Subject: Headset microphone for our belt transmitters

Hello,

We sell belt-worn radio transmitters to schools, churches and small stages. Speakers and singers want both hands free, so we need a headset microphone to go with them. We expect to sell 50,000 a year. It is a low-priced accessory: we can pay 5 euros each, ex works.

The wearers are adults whose heads are 135 to 155 mm wide just in front of the ears. Many wear hats or have styled hair, so nothing may pass over the top of the head. It should press with 0.4 to 1.2 N on all of them, and recover after being pulled open to 180 mm. No bare metal may touch the skin. With its cable it may weigh 35 g. Whatever rests on the cheek must stay within 40 x 25 x 16 mm.

The microphone has to reach the corner of the mouth, up to 120 mm from the front of the ear. The wearer must be able to move it 25 mm either way with a push of 3 N at most, and it must then stay there. Allow for 2,000 such settings. Breath must not pop.

The transmitter has a 3-pin male mini XLR receptacle. Pin 1 is ground; pins 2 and 3 are to be bridged in the plug, and carry 5 V bias through 2.2 kilohm and the returning audio. We need at least 5 mV/Pa. The cable must be 0.8 m or longer and survive a 20 N pull at either end.

Use is indoors, at 0 to 40 °C, on sweaty skin.

Regards,
Product manager, wireless audio

---

## What the head, the finger and the transmitter ask

Three loads size the headset:

- **Spreading.** The ends must press with 0.4 to 1.2 N over 20 mm of difference in head width. That calls for a soft spring with a long relaxed travel.
- **Setting the microphone.** The support must give way under a finger and then carry its own weight.
- **Cable pull.** 20 N goes into a housing smaller than a thumb.

The price rules out screws, slides in the moulds and special electrical parts.

## Choices weighed

| Question | Taken | Set aside |
|---|---|---|
| How it hangs | Wire behind the neck, a hook on each ear | A headband crosses hats and hair. A single ear hook, some 40 mm long, takes a 0.115 N m setting moment as 2.9 N on one ear; two ears 135 mm apart take it as 0.85 N. |
| Band wire | 1.4 mm | Stiffness goes with d⁴. At the same relaxed gap, 1.2 mm gives 0.32 N on the narrowest head, too little; 1.6 mm gives 1.5 N on the widest, too much. |
| Boom | Gooseneck with a soft core wire | A plain winding this thin holds about a tenth as much, an estimate, which leaves little beyond its own weight. A soft wire alone leaves the leads unscreened. |
| Capsule | Electret, fed by the transmitter | A dynamic capsule gives about 2 mV/Pa. |
| Closing the housing | Press pins and solvent cement | Screws would allow repair, but add pieces and driving time. The price decides. |

## A wire that suits 135 and 155 mm

The band is one stainless spring wire. Its rear arc has a radius of 60.7 mm, and each hook turns through 120° at a radius of 12.5 mm. Relaxed, about 94 mm lies between cheek pad and end cap.

- Bending stiffness: 193,000 MPa × 0.189 mm⁴ = 36,400 N mm².
- Compliance: 2 × 1.3 million mm³ (lever squared, summed along half the wire) / 36,400 ≈ 70 mm/N.
- Press: (135 − 94)/70 = 0.59 N and (155 − 94)/70 = 0.87 N.
- At 180 mm: 1.23 N × 130 mm / 0.269 mm³ ≈ 590 MPa at the nape, well within spring-tempered 301.

## A boom that yields to a finger but not to its weight

The gooseneck is 2.4 mm across in a 2.8 mm sleeve, with 125 mm exposed. Its 1.2 mm core wire of annealed 304 does the holding.

- It yields through at 280 MPa × 1.2³/6 = 81 N mm. The hardest wire, with the windings, is estimated at 115 N mm.
- At the windscreen's middle, about 130 mm from the collar, that is a push of 0.6 to 0.9 N.
- It starts to yield at 280 × 0.170 mm³ = 48 N mm. Boom and head weigh on the root with about 4 N mm, so the margin is about 12.
- Pushed only at the tip, it springs back about 23 mm: 0.62 × 130³/(3 × 19,600). The wearer pushes past the mark or bends it between the fingers, steadying the housing.

The bore is 1.6 mm, so two 0.3 mm leads fit beside the core wire. The steel winding is grounded through its brass ferrule and screens them.

## One seam holds band, boom and cable

Band, boom and cable all lie in the plane where the two shells part. Each shell carries half of every seat, so the moulds need no slides and assembly is laying in from above.

- **Band.** The wire ends in a right-angled L, bedded in epoxy over about 15 mm. A straight end would hold 0.115 N m at a lever of 0.7 mm, which is 164 N on the glue; the L's leg reaches 7.5 mm from the wire's run and needs about 15 N.
- **Boom.** A 4 mm hexagon on the ferrule lies in a closed pocket, which stops it turning and sliding.
- **Cable.** A relief moulded on the jacket has a flange behind the wall. 20 N makes 0.35 MPa in the bond (58 mm²) and 1.6 MPa of shear in the flange (12.4 mm²).

A cheek plate of 29 x 16 mm spreads the press, and its rim guards the edge of the rubber pad.

## Letting sound in at the front only

A soft boot grips the 6 mm capsule and seals it in its cup. Sound passes 11.3 mm of foam, four holes with 5.3 mm² in all, and a felt disc. Beside the head the foam is 6.4 mm thick. The foam's 8 mm bore stretches by a fifth over the 9.6 mm head, so it stays on and still pulls off by hand.

## Pieces, materials and processes at 50,000 a year

| Piece | Material | Process and what it asks |
|---|---|---|
| Band | Stainless 301, black paint | CNC wire bending: arcs and straights only |
| Inner and outer shell | ABS | Injection moulding: 1.1 mm wall, 1° draft on ribs, no undercuts |
| Cheek plate, capsule holder, cover | ABS | Injection moulding: all features along one axis |
| End cap | TPU | Injection moulding: tapered bore |
| Cable relief | TPU | Moulded over the cable, in halves that part along its axis |
| Capsule boot | TPE | Injection moulding: wide open at one end |
| Boom ferrule | Brass C260 | Cold heading and piercing: short bore, no undercut |
| Cheek pad; damping disc | Self-adhesive CR rubber; felt | Steel-rule die: flat, of stock thickness |
| Windscreen | Reticulated polyurethane foam | Bored and shaped from a plug: open cells on every face |

Bought: gooseneck, electret capsule, mini XLR plug, cable, leads, splice sleeve and twist tie. The plug brings its own latch, cable chuck and boot.

## Order of assembly

1. Solder the ferrule on the gooseneck, glue on the capsule holder and thread the leads.
2. Pass the leads through the boot, solder them to the capsule, push it into its boot and both into the holder. Add the felt, glue on the cover and test the boom.
3. On the bench, splice the cable's core to one lead, and solder its screen and the other lead to the ferrule.
4. Cement the cheek plate on the inner shell. Bed band and boom in epoxy and lay in the cable relief.
5. Press and cement the outer shell on; its three pins hold it shut while the cement sets.
6. Stick on the pad, glue on the end cap, fit the plug, stretch on the windscreen and tie the cable.

## Check against the brief

| Target | Verdict |
|---|---|
| Nothing over the head | Met: the band passes behind the neck |
| 0.4 to 1.2 N at 135 to 155 mm | Met by calculation: 0.59 to 0.87 N |
| Recovers from 180 mm | Met by calculation: 590 MPa. No stop prevents wider opening, which will set the wire |
| No bare metal on skin | Met when new: painted wire, covered ends, sleeved boom. Paint wear to be tested |
| 35 g | Met: 25 g with cable |
| 40 x 25 x 16 mm on the cheek | Met: 31.5 x 21.8 x 13.8 mm over plate, pad, collar and cable relief |
| Reach 120 mm | Met: 135 mm from collar to sound holes in the delivered curve |
| Move 25 mm with 3 N or less, then stay | Push met by calculation: 0.6 to 0.9 N. Staying at the mark after spring-back: to be tested |
| 2,000 settings | To be tested. Estimate: 6,000 of 25 mm each way, but only some 500 sharp swings of 40° each way in one place |
| No breath pops | To be tested |
| 5 mV/Pa on 5 V through 2.2 kilohm | 7.9 mV/Pa nominal (−42 dB); to be tested on samples |
| Receptacle and pins | Met: three-socket plug, 1 to ground, 2 and 3 bridged |
| Cable 0.8 m | Met: about 1 m |
| 20 N at either end | To be tested: the relief's bond and the bought plug's chuck |
| 0 to 40 °C, sweat | To be tested; nothing is watertight |
| 5 euros | Not costed: moulds, bought pieces and labour must be priced before release. Served by slide-free moulds, cemented joints and a stock capsule and plug |

Trade-offs I accept:

- The cemented housing cannot be opened for repair.
- The end cap needs a slender core pin.
- The shells' 1 mm ribs on a 1.1 mm wall may show slight sink marks.

Still open: the cable relief stands out only 5.8 mm, so it guards little against sharp bending. A flexing test must show whether it has to grow; the 25 mm limit on the cheek leaves it about 3 mm.

design.py (build123d, millimetres) builds the pieces and their assembly, and ends with product, the parts list, where each made piece names the folder of its shop programs. Its other words: bodies: what moves as one, the first standing still; joins: how the copies of a body hold; joints: a tree, each at 0 in the pose drawn; flexible: thin and springy; cables: drawn only; order: each copy with the way it comes from, and how far; show: about six seconds of the product at work; flexes: a piece that bends as the hinge; in_place: wound, tied or threaded where it sits; limbs: a latch, tab or flap that bends as part of its piece; yearly: how many are made in a year; spec: the ratings, loads, sizes and flows of such a product.

FILE: design.py
from functools import cache
from math import radians, sin

from build123d import *

# Band: one wire, the same on both sides but for its hidden ends; an L anchors it in the housing
WIRE_D = 1.4
NECK_R, NECK_ANGLE, NECK_RUN = 60.7, 188, 20
KINK_TURN, KINK_ANGLE, KINK_R = 85, 58, 8
HOOK_RISE, HOOK_TURN, HOOK_ANGLE, HOOK_R = 21.5, 186, 120, 12.5
TAIL = 21  # runs into the housing
ANCHOR_TURN, ANCHOR_ANGLE, ANCHOR_R, ANCHOR_LEG = 186, 90, 3, 4.5
CAP_D, CAP_TIP_D, CAP_L = 3.3, 2.9, 20
CAP_GRIP = 15.5

# Housing: x toward the boom, y toward the cable outlet, z away from the cheek; the shells part at z = 0
BODY = [(-13, 0), (-13, 8.8), (1, 8.2), (13, 2.3)]  # x and radius of its curve's poles
BODY_INWARD = [(1, 0), (0.9, -1.1), (-0.1, -1.1), (-0.4, -0.9)]  # how the poles move for an even wall
BODY_SINK = 0.5  # each shell is round about an axis this far behind the seam
COLLAR_D, COLLAR_FROM, COLLAR_END = 5, 8, 14.5
FLAT_Z = 5  # the land that carries the cheek plate
WALL, RIB, DRAFT = 1.1, 1, 1
GLUE = 0.2  # play of glued seats, on the diameter
ANCHOR_AT, ANCHOR_SLOPE, CRADLE_W = (-5.8, -0.4), 41, 3.4
BOOM_RIB, ROOM_END, RIB_L, RIB_H = 5.5, 7.2, 14, 7
PINS, PIN_D, PIN_SOCKET, PIN_L = [(2.3, 4.2), (-9.7, 3.3), (-4, -4.8)], 1.4, 1.32, 1.5
POST_D, BOSS_D = 1.9, 3.2
OUTLET_AT, OUTLET_LEAN = (-4.5, 6.7), 9
OUTLET_WALL, OUTLET_W = 2.2, 5.6
PLATE_L, PLATE_W, PLATE_H, PLATE_R, PLATE_RIM, PLATE_AT, PLATE_LEAN = 29, 16, 2, 0.9, 1.3, (-2.5, -1), 5
PAD_L, PAD_W, PAD_T = PLATE_L - 2 * PLATE_RIM - GLUE, PLATE_W - 2 * PLATE_RIM - GLUE, 1.5
STUD_D, STUD_L, STUD_PITCH, STUD_Y = 2, 1, 9, 1
RELIEF_D, RELIEF_TIP_D, RELIEF_L = 3.6, 3.3, 8
FLANGE_D, FLANGE_T, WAIST_D, SQUEEZE = 4.6, 1.2, 3.3, 0.2
SPLICE_D, SPLICE_BORE, SPLICE_L, SPLICE_AT, SPLICE_SLOPE = 1.4, 0.9, 4, (-1.9, 2.2), -22

# Boom
BOOM_D = 2.8
GOOSENECK_D, GOOSENECK_BORE = 2.4, 1.6
SPINE_D, SPINE_OFF, SPINE_SHORT = 1.2, 0.22, 2  # its core wire lies against one side of the bore and stops short of both ends
BOOM_X, BOOM_ROOT, BOOM_TURN, BOOM_END = 4.5, 11, -90.6, 40.5
ELBOW_ANGLE, ELBOW_R, SWEEP_ANGLE, SWEEP_R = 29.5, 23, 46, 98
BARE_ROOT, BARE_END = 7, 5  # the sleeve leaves the gooseneck bare for solder and glue
FERRULE_D, FERRULE_AF, FERRULE_L, HEXAGON_L = 3.4, 4, 6.5, 4
FERRULE_BORE, FERRULE_FLOOR, FERRULE_HOLE, FERRULE_MOUTH = GOOSENECK_D + 0.1, 1, 1.2, 1.8

# Head: z along the boom, from the rear of the holder's neck
NECK_D, NECK_L = 5, 7
SLEEVE_IN, LEAD_HOLE = 2.5, 1.5
CUP_D, CUP_BORE, SEAT_Z, RIM_Z, LEAD_IN = 9.4, 7.4, 12, 16.8, 0.25
SEAT_BORE, BOOT_LIP, BOOT_HOLE, BOOT_BORE, BOOT_L = 5, 0.8, 4.6, 5.7, 3.5
BOOT_SMALL_D, BOOT_D = 7, 7.5  # relaxed; the capsule swells it by 0.25
FELT_D, FELT_T = 5.5, 1.5
COVER_D, COVER_T, COVER_R, SPIGOT_L = 9.6, 1.4, 1, 1.1
SOUND_D, SOUND_R = 1.3, 1.7
FOAM_D, FOAM_L, FOAM_Z, FOAM_FLANK_R, FOAM_END_R = 22.5, 27.5, 2, 25, 6.5
FOAM_BORE, FOAM_DEPTH = 8, RIM_Z + COVER_T - FOAM_Z  # the head stretches the bore by a fifth

# Electret capsule 6 x 2.7
ELECTRET_MIC_D = 6  # diameter of the can
ELECTRET_MIC_H = 2.7  # height of the can, without terminals and cloth (0.2)
ELECTRET_MIC_FELT = 4.4  # diameter of the dust cloth
ELECTRET_MIC_PORT = 0.8  # sound hole under the cloth
ELECTRET_MIC_PITCH = 2.2  # between the terminals
ELECTRET_MIC_PAD = 1.3  # solder pad
ELECTRET_MIC_PAD_T = 0.2  # how far the solder stands out behind
ELECTRET_MIC_PIN_D = 0.4  # pin diameter (a capsule without pins: within the solder)
ELECTRET_MIC_PIN_L = 0.2  # how far the pins stand out behind (without pins: the solder's height)

# Plug, 3-pin female mini XLR: z from its face toward the cable, x toward the latch
NOSE_D, NOSE_L, PLUG_D, SHELL_L, SHELL_BORE = 8, 8.5, 10.5, 15.5, 6.8
STEP_D, STEP_L, BEAD_D, BEAD_L = 8.8, 0.6, 10.9, 1.8
PLUG_BOOT = [(PLUG_D, SHELL_L), (10.2, 22), (9.1, 29), (7.4, 35), (5.6, 35.3), (3.8, 47)]  # diameter, z
FLUTES, FLUTE_D, FLUTE_DEPTH, FLUTE_Z = 12, 1.4, 0.45, 19
SOCKET_R, SOCKET_D, CONTACT_D, SOCKET_Z, INSERT_L, SOLDER_Z = 1.9, 1.7, 1, 1, 16, 19  # depths
KEY_W, KEY_DEPTH = 1.8, 1.3
CHUCK_Z = 25
BUTTON_D, BUTTON_Z, BUTTON_H, BUTTON_TRAVEL, LATCH_Z, LATCH_T = 3, 12.3, 1, 0.7, 3, 0.4

# Cable, 1 m long, and its hank
CABLE_D = 2
SCREEN_D, CORE_D, LEAD_D, BOOM_LEAD_D = 0.9, 0.7, 0.5, 0.3
HANK = [(-88, -49.9, 2.8), (-93.6, -36, 3.3), (-98.9, -20.5, 0), (-104.1, -3, 2.6), (-105.7, 4.1, 3.4)]  # x, y, spread of the strands
HANK_ENDS = [(-106.4, 7.5), (-83.4, -57.5)]
HANK_TURNS = [(1, 6.6, 0.2), (2.7, 5.4, 0.7), (1, 4.6, 0.8), (2.7, 3.4, 1), (1, 2.4, 0.2)]  # side offset, height, share of the spread
TO_HANK = [(-29, 16.3, 25.5), (-33.2, 9.5, 23), (-44, -0.5, 14), (-53.9, -10.6, 6), (-62.7, -24.3, 1.4), (-69, -37.3, 1), (-80, -44.8, 4), (-88.5, -46, 7.4)]
TO_PLUG = [(-87.5, -48, 1), (-92.5, -35, 1), (-97, -21.5, 2.6), (-93.7, -14.5, 3.5), (-86.4, -10, 3.5), (-78.1, -11.7, 3.5), (-71.2, -18.4, 3.5),
           (-66.8, -27.9, 3.6), (-64.1, -38.5, 4), (-62.7, -49.4, 4.6), (-63.3, -59, 5.2)]
TIE_D, TIE_R, TWIST_L, TWIST_PITCH = 0.9, 4.2, 4, 3

BAND_AT, BAND_YAW, BAND_TILT = (87.8, 58.3, 92.9), -44.4, 36.6
PLUG_AT, PLUG_YAW, PLUG_ROLL = (-84.4, -109.2), -24, 138
HANK_YAW = 16

UP = (Align.CENTER, Align.CENTER, Align.MIN)
TAPER = sin(radians(DRAFT))


def walk(place, steps):
    """The place after FEED, TURN and BEND steps: z is the heading, x the side that a bend goes to."""
    for word, size, *radius in steps:
        if word == "FEED":
            place = place * Pos(Z=size)
        elif word == "TURN":
            place = place * Rot(Z=size)
        else:
            place = place * Pos(X=radius[0]) * Rot(Y=size) * Pos(X=-radius[0])
    return place


def centre_line(start, steps):
    with BuildLine() as path:
        for k, step in enumerate(steps):
            a, b = Plane(walk(start, steps[:k])), Plane(walk(start, steps[:k + 1]))
            if step[0] == "FEED":
                Line(a.origin, b.origin)
            elif step[0] == "BEND":
                TangentArc(a.origin, b.origin, tangent=a.z_dir)
    return path.wire()


def rod(start, steps, d, bore=0):
    """A wire or tube along such steps."""
    with BuildPart() as swept:
        with BuildSketch(Plane(start)):
            Circle(d / 2)
            if bore:
                Circle(bore / 2, mode=Mode.SUBTRACT)
        sweep(path=centre_line(start, steps))
    return swept.part


def revolved(*points):
    """A round body about z, from the diameter and z of each corner."""
    with BuildPart() as body:
        with BuildSketch(Plane.XZ):
            with BuildLine():
                Polyline([(d / 2, z) for d, z in points], close=True)
            make_face()
        revolve(axis=Axis.Z)
    return body.part


def ear_side(hand, tail):
    return [("FEED", NECK_RUN), ("TURN", hand * KINK_TURN), ("BEND", KINK_ANGLE, KINK_R), ("FEED", HOOK_RISE),
            ("TURN", hand * HOOK_TURN), ("BEND", HOOK_ANGLE, HOOK_R), ("FEED", tail)]


def boom_steps(root, end):
    return [("FEED", root), ("TURN", BOOM_TURN), ("BEND", ELBOW_ANGLE, ELBOW_R), ("BEND", SWEEP_ANGLE, SWEEP_R), ("FEED", end)]


NAPE = Plane((0, 0, 0), x_dir=(0, -1, 0), z_dir=(1, 0, 0)).location
FREE_END = walk(NAPE, [("BEND", NECK_ANGLE / 2, NECK_R), *ear_side(1, CAP_GRIP)]) * Rot(X=180)
ANCHOR = [("BEND", ANCHOR_ANGLE, ANCHOR_R), ("FEED", ANCHOR_LEG)]
BAND_STEPS = [*ear_side(1, CAP_GRIP)[::-1], ("BEND", NECK_ANGLE, NECK_R), *ear_side(-1, TAIL), ("TURN", ANCHOR_TURN), *ANCHOR]
WIRE_IN = Pos(ANCHOR_AT) * Rot(Z=ANCHOR_SLOPE - 90) * Rot(X=-90)
OUTLET = Pos(OUTLET_AT) * Rot(Z=OUTLET_LEAN) * Pos(Y=-OUTLET_WALL)
SPLICE = Pos(SPLICE_AT) * Rot(Z=SPLICE_SLOPE - 90) * Rot(X=-90)
PLATE = Pos(*PLATE_AT, -FLAT_Z) * Rot(Z=PLATE_LEAN) * Rot(X=180)
STUDS = [(side * STUD_PITCH / 2, -STUD_Y) for side in (-1, 1)]
SOCKETS = PolarLocations(SOCKET_R, 3, 60).locations
BOOM_START = Plane((BOOM_X, 0, 0), x_dir=(0, 1, 0), z_dir=(1, 0, 0)).location
FERRULE = BOOM_START * Pos(Z=-FERRULE_FLOOR)


def make_band():
    return rod(FREE_END, BAND_STEPS, WIRE_D)


def make_end_cap():
    with BuildPart() as cap:
        Cone(CAP_D / 2, CAP_TIP_D / 2, CAP_L, align=UP)
        fillet(cap.edges().sort_by(Axis.Z)[-1], CAP_TIP_D / 2 - 0.1)
        Cone((WIRE_D + 1.25 * GLUE) / 2, (WIRE_D + GLUE / 2) / 2, CAP_GRIP, align=UP, mode=Mode.SUBTRACT)
    return cap.part


@cache
def housing_body(side, inset=0):
    """Half of the oval pod, or of the room that lies inset within it."""
    poles = [(x + inset * dx, r + inset * dr) for (x, r), (dx, dr) in zip(BODY, BODY_INWARD)]
    with BuildPart() as pod:
        with BuildSketch(Plane.XY.offset(-side * BODY_SINK)):
            with BuildLine():
                Bezier(*poles)
                Polyline(poles[-1], (poles[-1][0], 0), poles[0])
            make_face()
        revolve(axis=Axis((0, 0, -side * BODY_SINK), (side, 0, 0)), revolution_arc=180)
        split(bisect_by=Plane(z_dir=(0, 0, side), origin=(0, 0, 0)))
        if side < 0:
            split(bisect_by=Plane.XY.offset(inset - FLAT_Z))
    return pod.part


@cache
def housing_outside(side):
    with BuildPart() as outside:
        with BuildSketch(Plane.YZ.offset(COLLAR_FROM)):
            Circle(COLLAR_D / 2)
        extrude(amount=COLLAR_END - COLLAR_FROM)
        fillet(outside.faces().sort_by(Axis.X)[-1].edges(), 0.4)
        split(bisect_by=Plane.XY, keep=Keep.TOP if side > 0 else Keep.BOTTOM)
        add(housing_body(side))
    return outside.part


def anchor(beyond):
    """Start and steps of the band's way through the housing, running on beyond its end."""
    return WIRE_IN * Pos(Z=-TAIL / 2), [("FEED", TAIL / 2), ANCHOR[0], ("FEED", ANCHOR_LEG + beyond)]


def ferrule_outside(play=0):
    with BuildPart() as outside:
        Cylinder((FERRULE_D + play) / 2, FERRULE_L, align=UP)
        with BuildSketch(Plane.XY.offset(FERRULE_L - HEXAGON_L - play / 2)):
            RegularPolygon((FERRULE_AF + play) / 2, 6, major_radius=False)
        extrude(amount=HEXAGON_L + play)
    return outside.part


def seats():
    """The channels for band, boom and relief, half in each shell."""
    with BuildPart() as channels:
        add(rod(*anchor(0.3), WIRE_D + GLUE))
        add(FERRULE * ferrule_outside(GLUE / 2))
        with Locations(BOOM_START):
            Cylinder((GOOSENECK_D + GLUE) / 2, BARE_ROOT, align=UP)
            with Locations((0, 0, BARE_ROOT - 0.5)):
                Cylinder((BOOM_D + GLUE) / 2, BOOM_ROOT - BARE_ROOT + 0.5, align=UP)
        with Locations(OUTLET * Rot(X=-90) * Pos(Z=-FLANGE_T / 2)):
            Cylinder((WAIST_D - SQUEEZE) / 2, OUTLET_WALL + 2 * FLANGE_T, align=UP)
    return channels.part


def shell(side):
    """What both shells have: the wall, a rib that beds the band's whole L, and seats for ferrule and relief."""
    cradles = [WIRE_IN * Pos(Z=-RIB), walk(WIRE_IN, ANCHOR) * Pos(Z=-ANCHOR_LEG / 2)]
    with BuildPart() as room:
        add(housing_body(side, WALL))
        with BuildSketch():
            trace(centre_line(*anchor(2 * WALL)), RIB)
        extrude(amount=RIB_H, dir=(0, 0, side), taper=-DRAFT, mode=Mode.SUBTRACT)
        with BuildSketch():
            with Locations([place * Rot(X=90) for place in cradles]):
                Rectangle(CRADLE_W, RIB)
            with Locations((BOOM_RIB, 0)):
                Rectangle(RIB, RIB_L)
            with Locations((ROOM_END, 0)):
                Rectangle(COLLAR_END - ROOM_END, RIB_L, align=(Align.MIN, Align.CENTER))
            with Locations(OUTLET):
                Rectangle(OUTLET_W, OUTLET_W, align=(Align.CENTER, Align.MIN))
            with Locations(PINS):
                Circle((POST_D if side > 0 else BOSS_D) / 2)
        extrude(amount=RIB_H, dir=(0, 0, side), taper=-DRAFT, mode=Mode.SUBTRACT)
    with BuildPart() as half:
        add(housing_outside(side))
        add(room.part, mode=Mode.SUBTRACT)
        add(seats(), mode=Mode.SUBTRACT)
    return half.part


def make_outer_shell():
    with BuildPart() as outer:
        add(shell(1))
        with BuildSketch():
            with Locations(PINS):
                Circle(PIN_D / 2)
        extrude(amount=-PIN_L)
        chamfer(outer.edges().group_by(Axis.Z)[0], 0.3)
    return outer.part


def make_inner_shell():
    """The outer shell's pins crush the flats of its six-sided sockets, which hold the seam true and shut while the cement sets."""
    with BuildPart() as inner:
        add(shell(-1))
        with BuildSketch():
            with Locations(PINS):
                RegularPolygon(PIN_SOCKET / 2, 6, major_radius=False)
        extrude(amount=-(PIN_L + 0.3), mode=Mode.SUBTRACT)
        with Locations(PLATE), Locations(STUDS):
            Cylinder(STUD_D / 2, STUD_L, align=UP)
    return inner.part


def make_cheek_plate():
    """Cemented on the inner shell's land; it backs the whole pad, and its rim guards the pad's edge."""
    with BuildPart() as plate:
        with BuildSketch():
            Ellipse(PLATE_L / 2, PLATE_W / 2)
        extrude(amount=PLATE_H)
        fillet(plate.faces().sort_by(Axis.Z)[-1].edges(), PLATE_R)
        with BuildSketch(Plane.XY.offset(WALL)):
            Ellipse(PLATE_L / 2 - PLATE_RIM, PLATE_W / 2 - PLATE_RIM)
        extrude(amount=PLATE_H, mode=Mode.SUBTRACT)
        fillet(plate.edges().filter_by_position(Axis.Z, WALL - 0.01, WALL + 0.01).sort_by(SortBy.LENGTH)[0], 0.25)
        with Locations(STUDS):
            Hole((STUD_D + GLUE) / 2)
    return plate.part


def make_cheek_pad():
    with BuildPart() as pad:
        with BuildSketch():
            Ellipse(PAD_L / 2, PAD_W / 2)
        extrude(amount=PAD_T)
    return pad.part


def make_cable_relief():
    """Moulded over the cable, along y, and fused to its jacket; the shells hold it by its waist and flange."""
    with BuildPart() as relief:
        add(revolved((CABLE_D, -FLANGE_T), (FLANGE_D, -FLANGE_T), (FLANGE_D, 0), (WAIST_D, 0), (WAIST_D, OUTLET_WALL),
                     (RELIEF_D, OUTLET_WALL), (RELIEF_TIP_D, RELIEF_L), (CABLE_D, RELIEF_L)), rotation=(-90, 0, 0))
    return relief.part


def make_splice_sleeve():
    with BuildPart() as sleeve:
        Cylinder(SPLICE_D / 2, SPLICE_L, align=UP)
        Hole(SPLICE_BORE / 2)
    return sleeve.part


def make_boom_ferrule():
    """Its hexagon locks the boom in the shells against turning and pulling; its floor keeps the leads off the gooseneck's cut end."""
    with BuildPart() as ferrule:
        add(ferrule_outside())
        with Locations((0, 0, FERRULE_L)):
            Hole(FERRULE_BORE / 2, FERRULE_L - FERRULE_FLOOR)
        with Locations(Rot(X=180)):
            CounterSinkHole(FERRULE_HOLE / 2, FERRULE_MOUTH / 2, counter_sink_angle=90)
    return ferrule.part


def make_gooseneck():
    """Sold in its shrink sleeve, which hides the windings and leaves the ends bare; a soft core wire, welded in at both ends, holds its shape."""
    steps = boom_steps(BOOM_ROOT, BOOM_END)
    with BuildPart() as boom:
        with BuildSketch(Plane(BOOM_START)):
            Circle(GOOSENECK_D / 2)
            Circle(GOOSENECK_BORE / 2, mode=Mode.SUBTRACT)
            with Locations((-SPINE_OFF, 0)):
                Circle(SPINE_D / 2)
        sweep(path=centre_line(BOOM_START, steps))
        with Locations(BOOM_START, walk(BOOM_START, steps)):
            Cylinder(GOOSENECK_BORE / 2, 2 * SPINE_SHORT, mode=Mode.SUBTRACT)
        add(rod(BOOM_START * Pos(Z=BARE_ROOT), boom_steps(BOOM_ROOT - BARE_ROOT, BOOM_END - BARE_END), BOOM_D, GOOSENECK_D - 0.4))
    return boom.part


def make_capsule_holder():
    """Smooth outside, for the windscreen; its ledge backs the capsule's rim."""
    mouth = CUP_BORE + GLUE / 2
    outside = [(NECK_D, 0), (NECK_D + 2 * TAPER * NECK_L, NECK_L), (CUP_D, SEAT_Z), (COVER_D, RIM_Z)]
    cup = [(mouth + 2 * LEAD_IN, RIM_Z), (mouth, RIM_Z - 1.5 * LEAD_IN), (CUP_BORE, SEAT_Z), (SEAT_BORE, SEAT_Z), (SEAT_BORE - 0.2, SEAT_Z - 2),
           (LEAD_HOLE, NECK_L + 0.8), (LEAD_HOLE, NECK_L)]
    socket = [(GOOSENECK_D + 0.75 * GLUE, NECK_L), (GOOSENECK_D + 1.25 * GLUE, SLEEVE_IN), (BOOM_D + GLUE, SLEEVE_IN), (BOOM_D + GLUE, 0)]
    with BuildPart() as holder:
        add(revolved(*outside, *cup, *socket))
        rings = holder.edges().filter_by(GeomType.CIRCLE).filter_by_position(Axis.Z, SEAT_Z - 0.1, SEAT_Z + 0.1).sort_by(SortBy.RADIUS)
        fillet(rings[1], 0.2)
    return holder.part


def make_capsule_boot():
    """It enters the cup loose, small end first, and only its front half is squeezed, so that sound reaches only the capsule's face."""
    return revolved((BOOT_HOLE, 0), (BOOT_SMALL_D, 0), (BOOT_D, BOOT_L), (BOOT_BORE, BOOT_L), (BOOT_BORE, BOOT_LIP), (BOOT_HOLE, BOOT_LIP))


def make_damping_disc():
    with BuildPart() as disc:
        Cylinder(FELT_D / 2, FELT_T, align=UP)
    return disc.part


def make_cover():
    """It seats flush on the cup's rim, with a round nose for the windscreen; its spigot shuts in the boot and centres the felt."""
    with BuildPart() as cover:
        Cylinder(COVER_D / 2, COVER_T, align=UP)
        fillet(cover.edges().sort_by(Axis.Z)[-1], COVER_R)
        with BuildSketch():
            Circle(CUP_BORE / 2)
            Circle((FELT_D + GLUE / 2) / 2, mode=Mode.SUBTRACT)
        extrude(amount=-SPIGOT_L)
        with PolarLocations(SOUND_R, 4, 45):
            Hole(SOUND_D / 2)
    return cover.part


def make_windscreen():
    """Drawn with its bore relaxed"""
    with BuildPart() as foam:
        with BuildSketch(Plane.XZ) as half:
            Rectangle(FOAM_D, FOAM_L, align=(Align.MIN, Align.MIN))
            with Locations(Pos(FOAM_D / 2 - FOAM_FLANK_R, FOAM_L / 2) * Rot(Z=180)):
                Circle(FOAM_FLANK_R, mode=Mode.INTERSECT)
            fillet(half.vertices().group_by(Axis.X)[-1], FOAM_END_R)
        revolve(axis=Axis.Z)
        Cylinder(FOAM_BORE / 2, FOAM_DEPTH, align=UP, mode=Mode.SUBTRACT)
    return foam.part


def make_electret_mic_can():
    with BuildPart() as can:
        Cylinder(ELECTRET_MIC_D / 2, ELECTRET_MIC_H, align=(Align.CENTER, Align.CENTER, Align.MIN))
        fillet(can.edges().group_by(Axis.Z)[-1], 0.25)
        fillet(can.edges().group_by(Axis.Z)[0], 0.15)  # the edge is rolled over the board
        Cylinder(ELECTRET_MIC_D / 2 - 0.6, 0.2, align=(Align.CENTER, Align.CENTER, Align.MIN), mode=Mode.SUBTRACT)
        with Locations((0, 0, 0.2)):
            Cylinder(ELECTRET_MIC_D / 2 - 0.2, ELECTRET_MIC_H - 0.4, align=(Align.CENTER, Align.CENTER, Align.MIN), mode=Mode.SUBTRACT)
        with Locations((0, 0, ELECTRET_MIC_H)):
            Cylinder(ELECTRET_MIC_PORT / 2, 1, mode=Mode.SUBTRACT)
    return can.part


def make_electret_mic_cloth():
    with BuildPart() as cloth:
        with Locations((0, 0, ELECTRET_MIC_H)):
            Cylinder(ELECTRET_MIC_FELT / 2, 0.2, align=(Align.CENTER, Align.CENTER, Align.MIN))
    return cloth.part


def make_electret_mic_board():
    with BuildPart() as board:
        with Locations((0, 0, 0.2)):
            Cylinder(ELECTRET_MIC_D / 2 - 0.2, 0.4, align=(Align.CENTER, Align.CENTER, Align.MIN))
    return board.part

def make_electret_mic_terminals():
    with BuildPart() as terminals:
        with Locations((-ELECTRET_MIC_PITCH / 2, 0, 0.2), (ELECTRET_MIC_PITCH / 2, 0, 0.2)):
            Cylinder(ELECTRET_MIC_PAD / 2, ELECTRET_MIC_PAD_T + 0.2, align=(Align.CENTER, Align.CENTER, Align.MAX))
            Cylinder(ELECTRET_MIC_PIN_D / 2, ELECTRET_MIC_PIN_L + 0.2, align=(Align.CENTER, Align.CENTER, Align.MAX))
        with Locations((ELECTRET_MIC_PITCH / 2, 0, 0.2)):  # the track that joins ground to the can
            Box(ELECTRET_MIC_D / 2 - 0.6 - ELECTRET_MIC_PITCH / 2, ELECTRET_MIC_PAD / 2, 0.05, align=(Align.MIN, Align.CENTER, Align.MAX))
    return terminals.part


def latch_groove():
    with BuildPart() as groove:
        with Locations((NOSE_D / 2 - KEY_DEPTH, 0, 0)):
            Box(KEY_DEPTH, KEY_W, BUTTON_Z + BUTTON_D / 2, align=(Align.MIN, Align.CENTER, Align.MIN))
        with BuildSketch(Plane.YZ.offset(NOSE_D / 2 - KEY_DEPTH)):
            with Locations((0, BUTTON_Z)):
                Circle(BUTTON_D / 2 + 0.1)
        extrude(amount=PLUG_D / 2)
    return groove.part


def make_plug_shell():
    """Its nose enters a 3-pin mini XLR receptacle."""
    with BuildPart() as body:
        add(revolved((SHELL_BORE, 0), (NOSE_D - 0.4, 0), (NOSE_D, 0.2), (NOSE_D, NOSE_L - STEP_L), (STEP_D, NOSE_L - STEP_L), (STEP_D, NOSE_L),
                     (PLUG_D - 1, NOSE_L), (PLUG_D, NOSE_L + 0.5), (PLUG_D, SHELL_L), (NOSE_D, SHELL_L), (NOSE_D, SOLDER_Z + 2), (SHELL_BORE, SOLDER_Z + 2)))
        add(latch_groove(), mode=Mode.SUBTRACT)
    return body.part


def make_plug_insert():
    with BuildPart() as insert:
        Cylinder(SHELL_BORE / 2, INSERT_L, align=UP)
        with Locations(SOCKETS):
            Hole(SOCKET_D / 2)
        add(latch_groove(), mode=Mode.SUBTRACT)
    return insert.part


def make_plug_socket():
    return revolved((CONTACT_D, SOCKET_Z), (SOCKET_D, SOCKET_Z), (SOCKET_D, SOLDER_Z), (0, SOLDER_Z), (0, NOSE_L), (CONTACT_D, NOSE_L))


def make_plug_latch():
    with BuildPart() as latch:
        with Locations((NOSE_D / 2 - 0.1, 0, LATCH_Z)):
            Box(LATCH_T, KEY_W - 0.2, BUTTON_Z - LATCH_Z, align=(Align.MAX, Align.CENTER, Align.MIN))
        with BuildSketch(Plane.YZ.offset(NOSE_D / 2 - 0.1 - LATCH_T)):
            with Locations((0, BUTTON_Z)):
                Circle(BUTTON_D / 2)
        extrude(amount=(PLUG_D - NOSE_D) / 2 + 0.1 + LATCH_T + BUTTON_H)
        fillet(latch.faces().sort_by(Axis.X)[-1].edges(), 0.5)
        with BuildSketch(Plane.XZ):  # the catch, with its lead-in
            Polygon((NOSE_D / 2 - 0.1, LATCH_Z), (NOSE_D / 2 + 0.5, LATCH_Z + 1.5), (NOSE_D / 2 - 0.1, LATCH_Z + 1.5), align=None)
        extrude(amount=KEY_W / 2 - 0.1, both=True)
    return latch.part


def make_plug_boot():
    """With the cable chuck that it holds."""
    with BuildPart() as boot:
        with BuildSketch(Plane.XZ):
            with BuildLine():
                outline = [(d / 2, z) for d, z in PLUG_BOOT]
                Spline(*outline[:4])
                Polyline(*outline[3:], (CABLE_D / 2, outline[-1][1]), (CABLE_D / 2, CHUCK_Z), (NOSE_D / 2, SOLDER_Z + 3), (NOSE_D / 2, SHELL_L), outline[0])
            make_face()
            with Locations((BEAD_D / 2, SHELL_L)):
                RectangleRounded(1, BEAD_L, 0.3, align=(Align.MAX, Align.MIN))
        revolve(axis=Axis.Z)
        with BuildSketch(Plane.XY.offset(FLUTE_Z)):
            with PolarLocations((PLUG_D + FLUTE_D) / 2 - FLUTE_DEPTH, FLUTES, 180 / FLUTES):
                Circle(FLUTE_D / 2)
        extrude(amount=PLUG_BOOT[2][1] - FLUTE_Z, mode=Mode.SUBTRACT)
    return boot.part


def make_twist_tie():
    with BuildPart() as tie:
        Torus(TIE_R, TIE_D / 2)
        for turn in (0, 180):
            with BuildLine() as twist:
                Helix(TWIST_PITCH, TWIST_L, TIE_D / 2 + 0.05)
            strand = Solid.sweep(Face(Wire.make_circle(TIE_D / 2 - 0.1, Plane(twist.line @ 0, z_dir=twist.line % 0))), twist.wire(), is_frenet=True)
            add(Pos(X=-TIE_R) * Rot(Y=-25) * Rot(Z=turn + 90) * strand)
    return tie.part


BAND = Pos(BAND_AT) * Rot(Z=BAND_YAW) * Rot(X=BAND_TILT)
CAP = BAND * FREE_END * Rot(X=180) * Pos(Z=-CAP_GRIP)
HOUSING = BAND * walk(FREE_END, BAND_STEPS[:-2]) * WIRE_IN.inverse()
RELIEF = HOUSING * OUTLET * Rot(X=-90)
HEAD = HOUSING * walk(BOOM_START, boom_steps(BOOM_ROOT, BOOM_END - NECK_L))
MIC = HEAD * Pos(Z=SEAT_Z + BOOT_LIP)
PLUG = Pos(*PLUG_AT, BEAD_D / 2) * Rot(Z=PLUG_YAW) * Rot(X=-90) * Rot(Z=PLUG_ROLL)
TIE = Pos(*HANK[2][:2], TIE_R + TIE_D / 2) * Rot(Z=HANK_YAW) * Rot(X=90)

if __name__ == "__main__":
    assembly = Compound(children=[
        BAND * make_band(),  # Band-1
        CAP * make_end_cap(),  # End cap-1
        HOUSING * make_inner_shell(),  # Inner shell-1
        HOUSING * make_outer_shell(),  # Outer shell-1
        HOUSING * PLATE * make_cheek_plate(),  # Cheek plate-1
        HOUSING * PLATE * Pos(Z=WALL) * make_cheek_pad(),  # Cheek pad-1
        HOUSING * OUTLET * make_cable_relief(),  # Cable relief-1
        HOUSING * SPLICE * make_splice_sleeve(),  # Splice sleeve-1
        HOUSING * FERRULE * make_boom_ferrule(),  # Boom ferrule-1
        HOUSING * make_gooseneck(),  # Gooseneck-1
        HEAD * make_capsule_holder(),  # Capsule holder-1
        HEAD * Pos(Z=SEAT_Z) * make_capsule_boot(),  # Capsule boot-1
        MIC * make_electret_mic_can(),  # Capsule can-1
        MIC * make_electret_mic_cloth(),  # Capsule cloth-1
        MIC * make_electret_mic_board(),  # Capsule board-1
        MIC * make_electret_mic_terminals(),  # Capsule terminals-1
        MIC * Pos(Z=ELECTRET_MIC_H) * make_damping_disc(),  # Damping disc-1
        HEAD * Pos(Z=RIM_Z) * make_cover(),  # Cover-1
        HEAD * Pos(Z=FOAM_Z) * make_windscreen(),  # Windscreen-1
        PLUG * make_plug_shell(),  # Plug shell-1
        PLUG * make_plug_insert(),  # Plug insert-1
        *[PLUG * place * make_plug_socket() for place in SOCKETS],  # Plug socket
        PLUG * make_plug_latch(),  # Plug latch-1
        PLUG * make_plug_boot(),  # Plug boot-1
        TIE * make_twist_tie(),  # Twist tie-1
    ])


def point(place, z=0, x=0):
    return list((place * Pos(x, 0, z)).position)


def heading(place, way=1):
    return list(Plane(place).z_dir * way)


def along(place, z=0, x=0, way=1, body="frame"):
    return [body, point(place, z, x), heading(place, way)]


def laid(points):
    """Cable points, each heading from its one neighbour to the other."""
    return [["frame", list(p), list((Vector(b) - Vector(a)).normalized())] for a, p, b in zip(points, points[1:], points[2:])]


def hank():
    across, points = Vector(1, 0, 0).rotate(Axis.Z, HANK_YAW), []
    for offset, z, share in HANK_TURNS:
        for side, stations, end in zip((-1, 1), (HANK, HANK[::-1]), HANK_ENDS):
            points += [Vector(x, y, z - spread / 3) + across * side * (offset + spread * share) for x, y, spread in stations]
            points.append(Vector(*end, z - 1.2) + across.rotate(Axis.Z, -90 * side) * (offset + share))
    return points


CABLE_END = -FLANGE_T
CABLE = [along(RELIEF, CABLE_END), along(RELIEF, RELIEF_L),
         *laid([point(RELIEF, RELIEF_L), *TO_HANK, *hank()[1:], *TO_PLUG, point(PLUG, PLUG_BOOT[-1][1])]),
         along(PLUG, PLUG_BOOT[-1][1], way=-1), along(PLUG, CHUCK_Z - 1, way=-1)]
BOOM_FLEX = HOUSING * walk(BOOM_START, boom_steps(BOOM_ROOT, BOOM_END)[:3])
# Socket 2, bridged to 3, feeds the capsule and takes its signal through the cable's core, which is spliced to the red lead
# Socket 1 is ground: it is linked to the plug's shell and takes the cable's screen
# The screen and the black lead are soldered on the ferrule, so that the steel gooseneck screens both leads
GROUND, SIGNAL = along(PLUG * SOCKETS[0], SOLDER_Z), along(PLUG * SOCKETS[2], SOLDER_Z)
JOINT = along(HOUSING * SPLICE, SPLICE_L / 2)
EARTH = HOUSING * FERRULE * Pos(0, FERRULE_D / 2, FERRULE_FLOOR)
IN_CABLE = [[body, at, [-v for v in way]] for body, at, way in CABLE[::-1]]
CORE = [SIGNAL, *IN_CABLE, along(HOUSING * SPLICE), JOINT]
SCREEN = [GROUND, *IN_CABLE, along(HOUSING * SPLICE * Pos(Y=-SPLICE_D)), along(EARTH)]  # round the core, and drawn as thick as its twisted ends
BESIDE = Pos(Y=SPINE_D / 2)  # the leads pass beside the core wire, and have 4 mm of slack behind the capsule
IN_BOOM = [along(HOUSING * FERRULE), along(HOUSING * BOOM_START),
           *[along(HOUSING * BOOM_START * Rot(Z=BOOM_TURN) * BESIDE, z) for z in (SPINE_SHORT, BOOM_ROOT)], along(BOOM_FLEX * BESIDE),
           *[along(walk(BOOM_FLEX * BESIDE, [("BEND", SWEEP_ANGLE * k / 6, SWEEP_R)]), body="head") for k in range(1, 7)],
           along(HEAD * BESIDE, NECK_L - SPINE_SHORT, body="head"), along(HEAD, NECK_L, body="head")]
RED, BLACK = ([*start, *IN_BOOM, along(MIC, -ELECTRET_MIC_PAD_T, side * ELECTRET_MIC_PITCH / 2, body="head")]  # side by side, and drawn on one line
              for start, side in (([JOINT], -1), ([along(EARTH, way=-1), along(EARTH, -1.5 * FERRULE_FLOOR, way=-1)], 1)))
BRIDGE = [SIGNAL, along(PLUG * SOCKETS[1], SOLDER_Z, way=-1)]
LINK = [GROUND, along(PLUG * Rot(Z=90), SOLDER_Z + 2, SHELL_BORE / 2)]

CAPSULE = "electret microphone capsule 6 x 2.7, solder pads, -42 dB"
BOOM = "miniature gooseneck 2.4 mm x 142 with a 1.2 mm core wire of annealed stainless 304, in a black shrink sleeve, tinned ends, holds 0.08 N m"
MINI_XLR = "mini XLR cable plug, female, 3 contacts, with latch, cable chuck and boot, 50 V 5 A"
CAPSULE_PARTS = ["Capsule can-1", "Capsule cloth-1", "Capsule board-1", "Capsule terminals-1"]
PLUG_PARTS = ["Plug shell-1", "Plug insert-1", "Plug socket-1", "Plug socket-2", "Plug socket-3", "Plug latch-1", "Plug boot-1"]

product = {
    "name": "Headset microphone",
    "yearly": 50000,
    "pieces": {
        "Band": {"folder": "band", "material": "stainless spring steel 301", "finish": "black paint", "flexible": True},
        "End cap": {"folder": "end_cap", "material": "TPU", "finish": "black plastic"},
        "Inner shell": {"folder": "inner_shell", "material": "ABS", "finish": "black plastic"},
        "Outer shell": {"folder": "outer_shell", "material": "ABS", "finish": "black plastic"},
        "Cheek plate": {"folder": "cheek_plate", "material": "ABS", "finish": "black plastic"},
        "Cheek pad": {"folder": "cheek_pad", "material": "rubber CR", "finish": "black rubber"},  # self-adhesive sheet
        "Cable relief": {"folder": "cable_relief", "material": "TPU", "finish": "black rubber"},
        "Boom ferrule": {"folder": "boom_ferrule", "material": "brass C260", "finish": "brass"},
        "Capsule holder": {"folder": "capsule_holder", "material": "ABS", "finish": "black plastic"},
        "Capsule boot": {"folder": "capsule_boot", "material": "TPE", "finish": "black rubber"},
        "Damping disc": {"folder": "damping_disc", "material": "felt", "finish": "black felt"},
        "Cover": {"folder": "cover", "material": "ABS", "finish": "black plastic"},
        "Windscreen": {"folder": "windscreen", "material": "foam", "finish": "black foam"},
        "Gooseneck": {"bought": BOOM, "material": "steel", "finish": "black plastic", "grams": 3.7, "flexible": True},  # pliable, not springy
        "Splice sleeve": {"bought": "heat-shrink sleeve 1.6 / 0.8 x 4", "material": "polyolefin", "finish": "black plastic", "grams": 0.004},
        "Capsule can": {"bought": CAPSULE, "material": "aluminium", "finish": "aluminium", "grams": 0.16},
        "Capsule cloth": {"bought": CAPSULE, "material": "polyester cloth", "finish": "black", "grams": 0.001},
        "Capsule board": {"bought": CAPSULE, "material": "glass epoxy board", "finish": "green", "grams": 0.08},
        "Capsule terminals": {"bought": CAPSULE, "material": "tinned copper", "finish": "tin", "grams": 0.004},
        "Plug shell": {"bought": MINI_XLR, "material": "brass", "finish": "nickel plated", "grams": 4.5},
        "Plug insert": {"bought": MINI_XLR, "material": "PPS", "finish": "black plastic", "grams": 0.7},
        "Plug socket": {"bought": MINI_XLR, "material": "phosphor bronze", "finish": "gold", "grams": 0.3},
        "Plug latch": {"bought": MINI_XLR, "material": "stainless steel", "finish": "black plastic", "grams": 0.1},  # a steel leaf and its plastic button as one
        "Plug boot": {"bought": MINI_XLR, "material": "TPE", "finish": "black rubber", "grams": 1.2},
        "Twist tie": {"bought": "twist tie 0.9 x 50, plastic-covered wire", "material": "steel wire in PVC", "finish": "black plastic", "grams": 0.1},
    },
    "bodies": {"frame": [], "latch": ["Plug latch-1"],
               "head": ["Capsule holder-1", "Capsule boot-1", *CAPSULE_PARTS, "Damping disc-1", "Cover-1", "Windscreen-1"]},
    # Shells and cheek plate are joined with solvent cement; the head takes epoxy, which also beds band and boom without play
    "joins": [["End cap-1", "Band-1", "glue"], ["Outer shell-1", "Inner shell-1", "press"], ["Outer shell-1", "Inner shell-1", "glue"],
              *[[part, half, "glue"] for part in ("Band-1", "Boom ferrule-1", "Gooseneck-1") for half in ("Inner shell-1", "Outer shell-1")],
              ["Cheek plate-1", "Inner shell-1", "glue"], ["Cheek pad-1", "Cheek plate-1", "glue"], ["Boom ferrule-1", "Gooseneck-1", "solder"],
              ["Capsule holder-1", "Gooseneck-1", "glue"], ["Capsule can-1", "Capsule boot-1", "press"], ["Capsule boot-1", "Capsule holder-1", "press"],
              ["Cover-1", "Capsule holder-1", "glue"],
              ["Windscreen-1", "Capsule holder-1", "press"]],  # the foam is only stretched on, and pulls off by hand
    "joints": [
        # The gooseneck bends any way along its whole length, to 90 degrees and more, and stays there because its core wire takes the bend for good.
        {"name": "boom", "type": "hinge", "on": "frame", "moves": "head", "at": point(BOOM_FLEX), "axis": [0, 0, 1], "range": [-40, 38], "flexes": "Gooseneck-1"},
        {"name": "release", "type": "slide", "on": "frame", "moves": "latch", "at": point(PLUG, BUTTON_Z), "axis": list(-Plane(PLUG).x_dir), "range": [0, BUTTON_TRAVEL]},
    ],
    "limbs": [{"name": "spread", "of": "Band-1", "box": [[0, -3 * NECK_R, -NECK_R], [2 * NECK_R, WIRE_D, WIRE_D]], "at": point(BAND), "axis": heading(BAND), "range": [0, 42], "with": ["End cap-1"]}],
    "cables": [{"d": CABLE_D, "finish": "black rubber", "through": CABLE},  # one core and a spiral screen in PVC
               {"d": SCREEN_D, "finish": "copper", "through": SCREEN}, {"d": CORE_D, "finish": "white plastic", "through": CORE},
               # The boom's leads are AWG 36 in PTFE, which bears the soldering of the ferrule round them
               *[{"d": d, "finish": "red plastic", "through": lead} for d, lead in ((BOOM_LEAD_D, RED), (LEAD_D, BRIDGE))],
               *[{"d": d, "finish": "black plastic", "through": lead} for d, lead in ((BOOM_LEAD_D, BLACK), (LEAD_D, LINK))]],
    "order": [
        {"group": "boom", "steps": [
            {"put": ["Gooseneck-1"]},
            {"put": ["Boom ferrule-1"], "from": heading(HOUSING * FERRULE, -1), "travel": 10},
            {"put": ["Capsule holder-1"], "from": heading(HEAD), "travel": 20},
            # The leads are threaded through the boom and soldered to the capsule, and drawn back as it goes in
            {"group": "capsule", "steps": [{"put": CAPSULE_PARTS}, {"put": ["Capsule boot-1"], "from": heading(HEAD, -1), "travel": 10}]},
            {"put": ["@capsule"], "from": heading(HEAD), "travel": 15},
            {"put": ["Damping disc-1"], "from": heading(HEAD), "travel": 10},
            {"put": ["Cover-1"], "from": heading(HEAD), "travel": 15}]},
        {"put": ["Inner shell-1"]},
        {"put": ["Cheek plate-1"], "from": heading(HOUSING, -1), "travel": 10},
        {"put": ["Band-1"], "from": heading(HOUSING), "travel": 15},
        # The tested boom and the cable are soldered together on the bench and laid in; a drop of epoxy fixes the leads in the ferrule's mouth
        {"put": ["@boom"], "from": heading(HOUSING), "travel": 15},
        {"put": ["Cable relief-1", "Splice sleeve-1"], "from": heading(HOUSING), "travel": 15},
        {"put": ["Outer shell-1"], "from": heading(HOUSING), "travel": 15},
        {"put": ["Cheek pad-1"], "from": heading(HOUSING, -1), "travel": 10},
        {"put": ["End cap-1"], "from": heading(CAP), "travel": 25},
        {"put": PLUG_PARTS, "from": heading(PLUG, -1), "travel": 30},  # its boot is threaded on the cable first, and screwed up after soldering
        {"put": ["Windscreen-1"], "from": heading(HEAD), "travel": 30},
        {"put": ["Twist tie-1"], "in_place": "tied"},
    ],
    "show": [{"move": {"spread": 23}, "seconds": 1.5}, {"move": {"boom": -15}, "seconds": 1}, {"move": {"boom": 18, "release": BUTTON_TRAVEL}, "seconds": 1.5},
             {"move": {"boom": 0, "release": 0}, "seconds": 1}, {"move": {"spread": 0}, "seconds": 1}],
    "spec": {"volts": 5, "grams": 25, "loads": [{"on": "Cable relief-1", "newtons": 20, "way": heading(RELIEF)}]},  # the transmitter's bias; 6 of the grams are cable
}
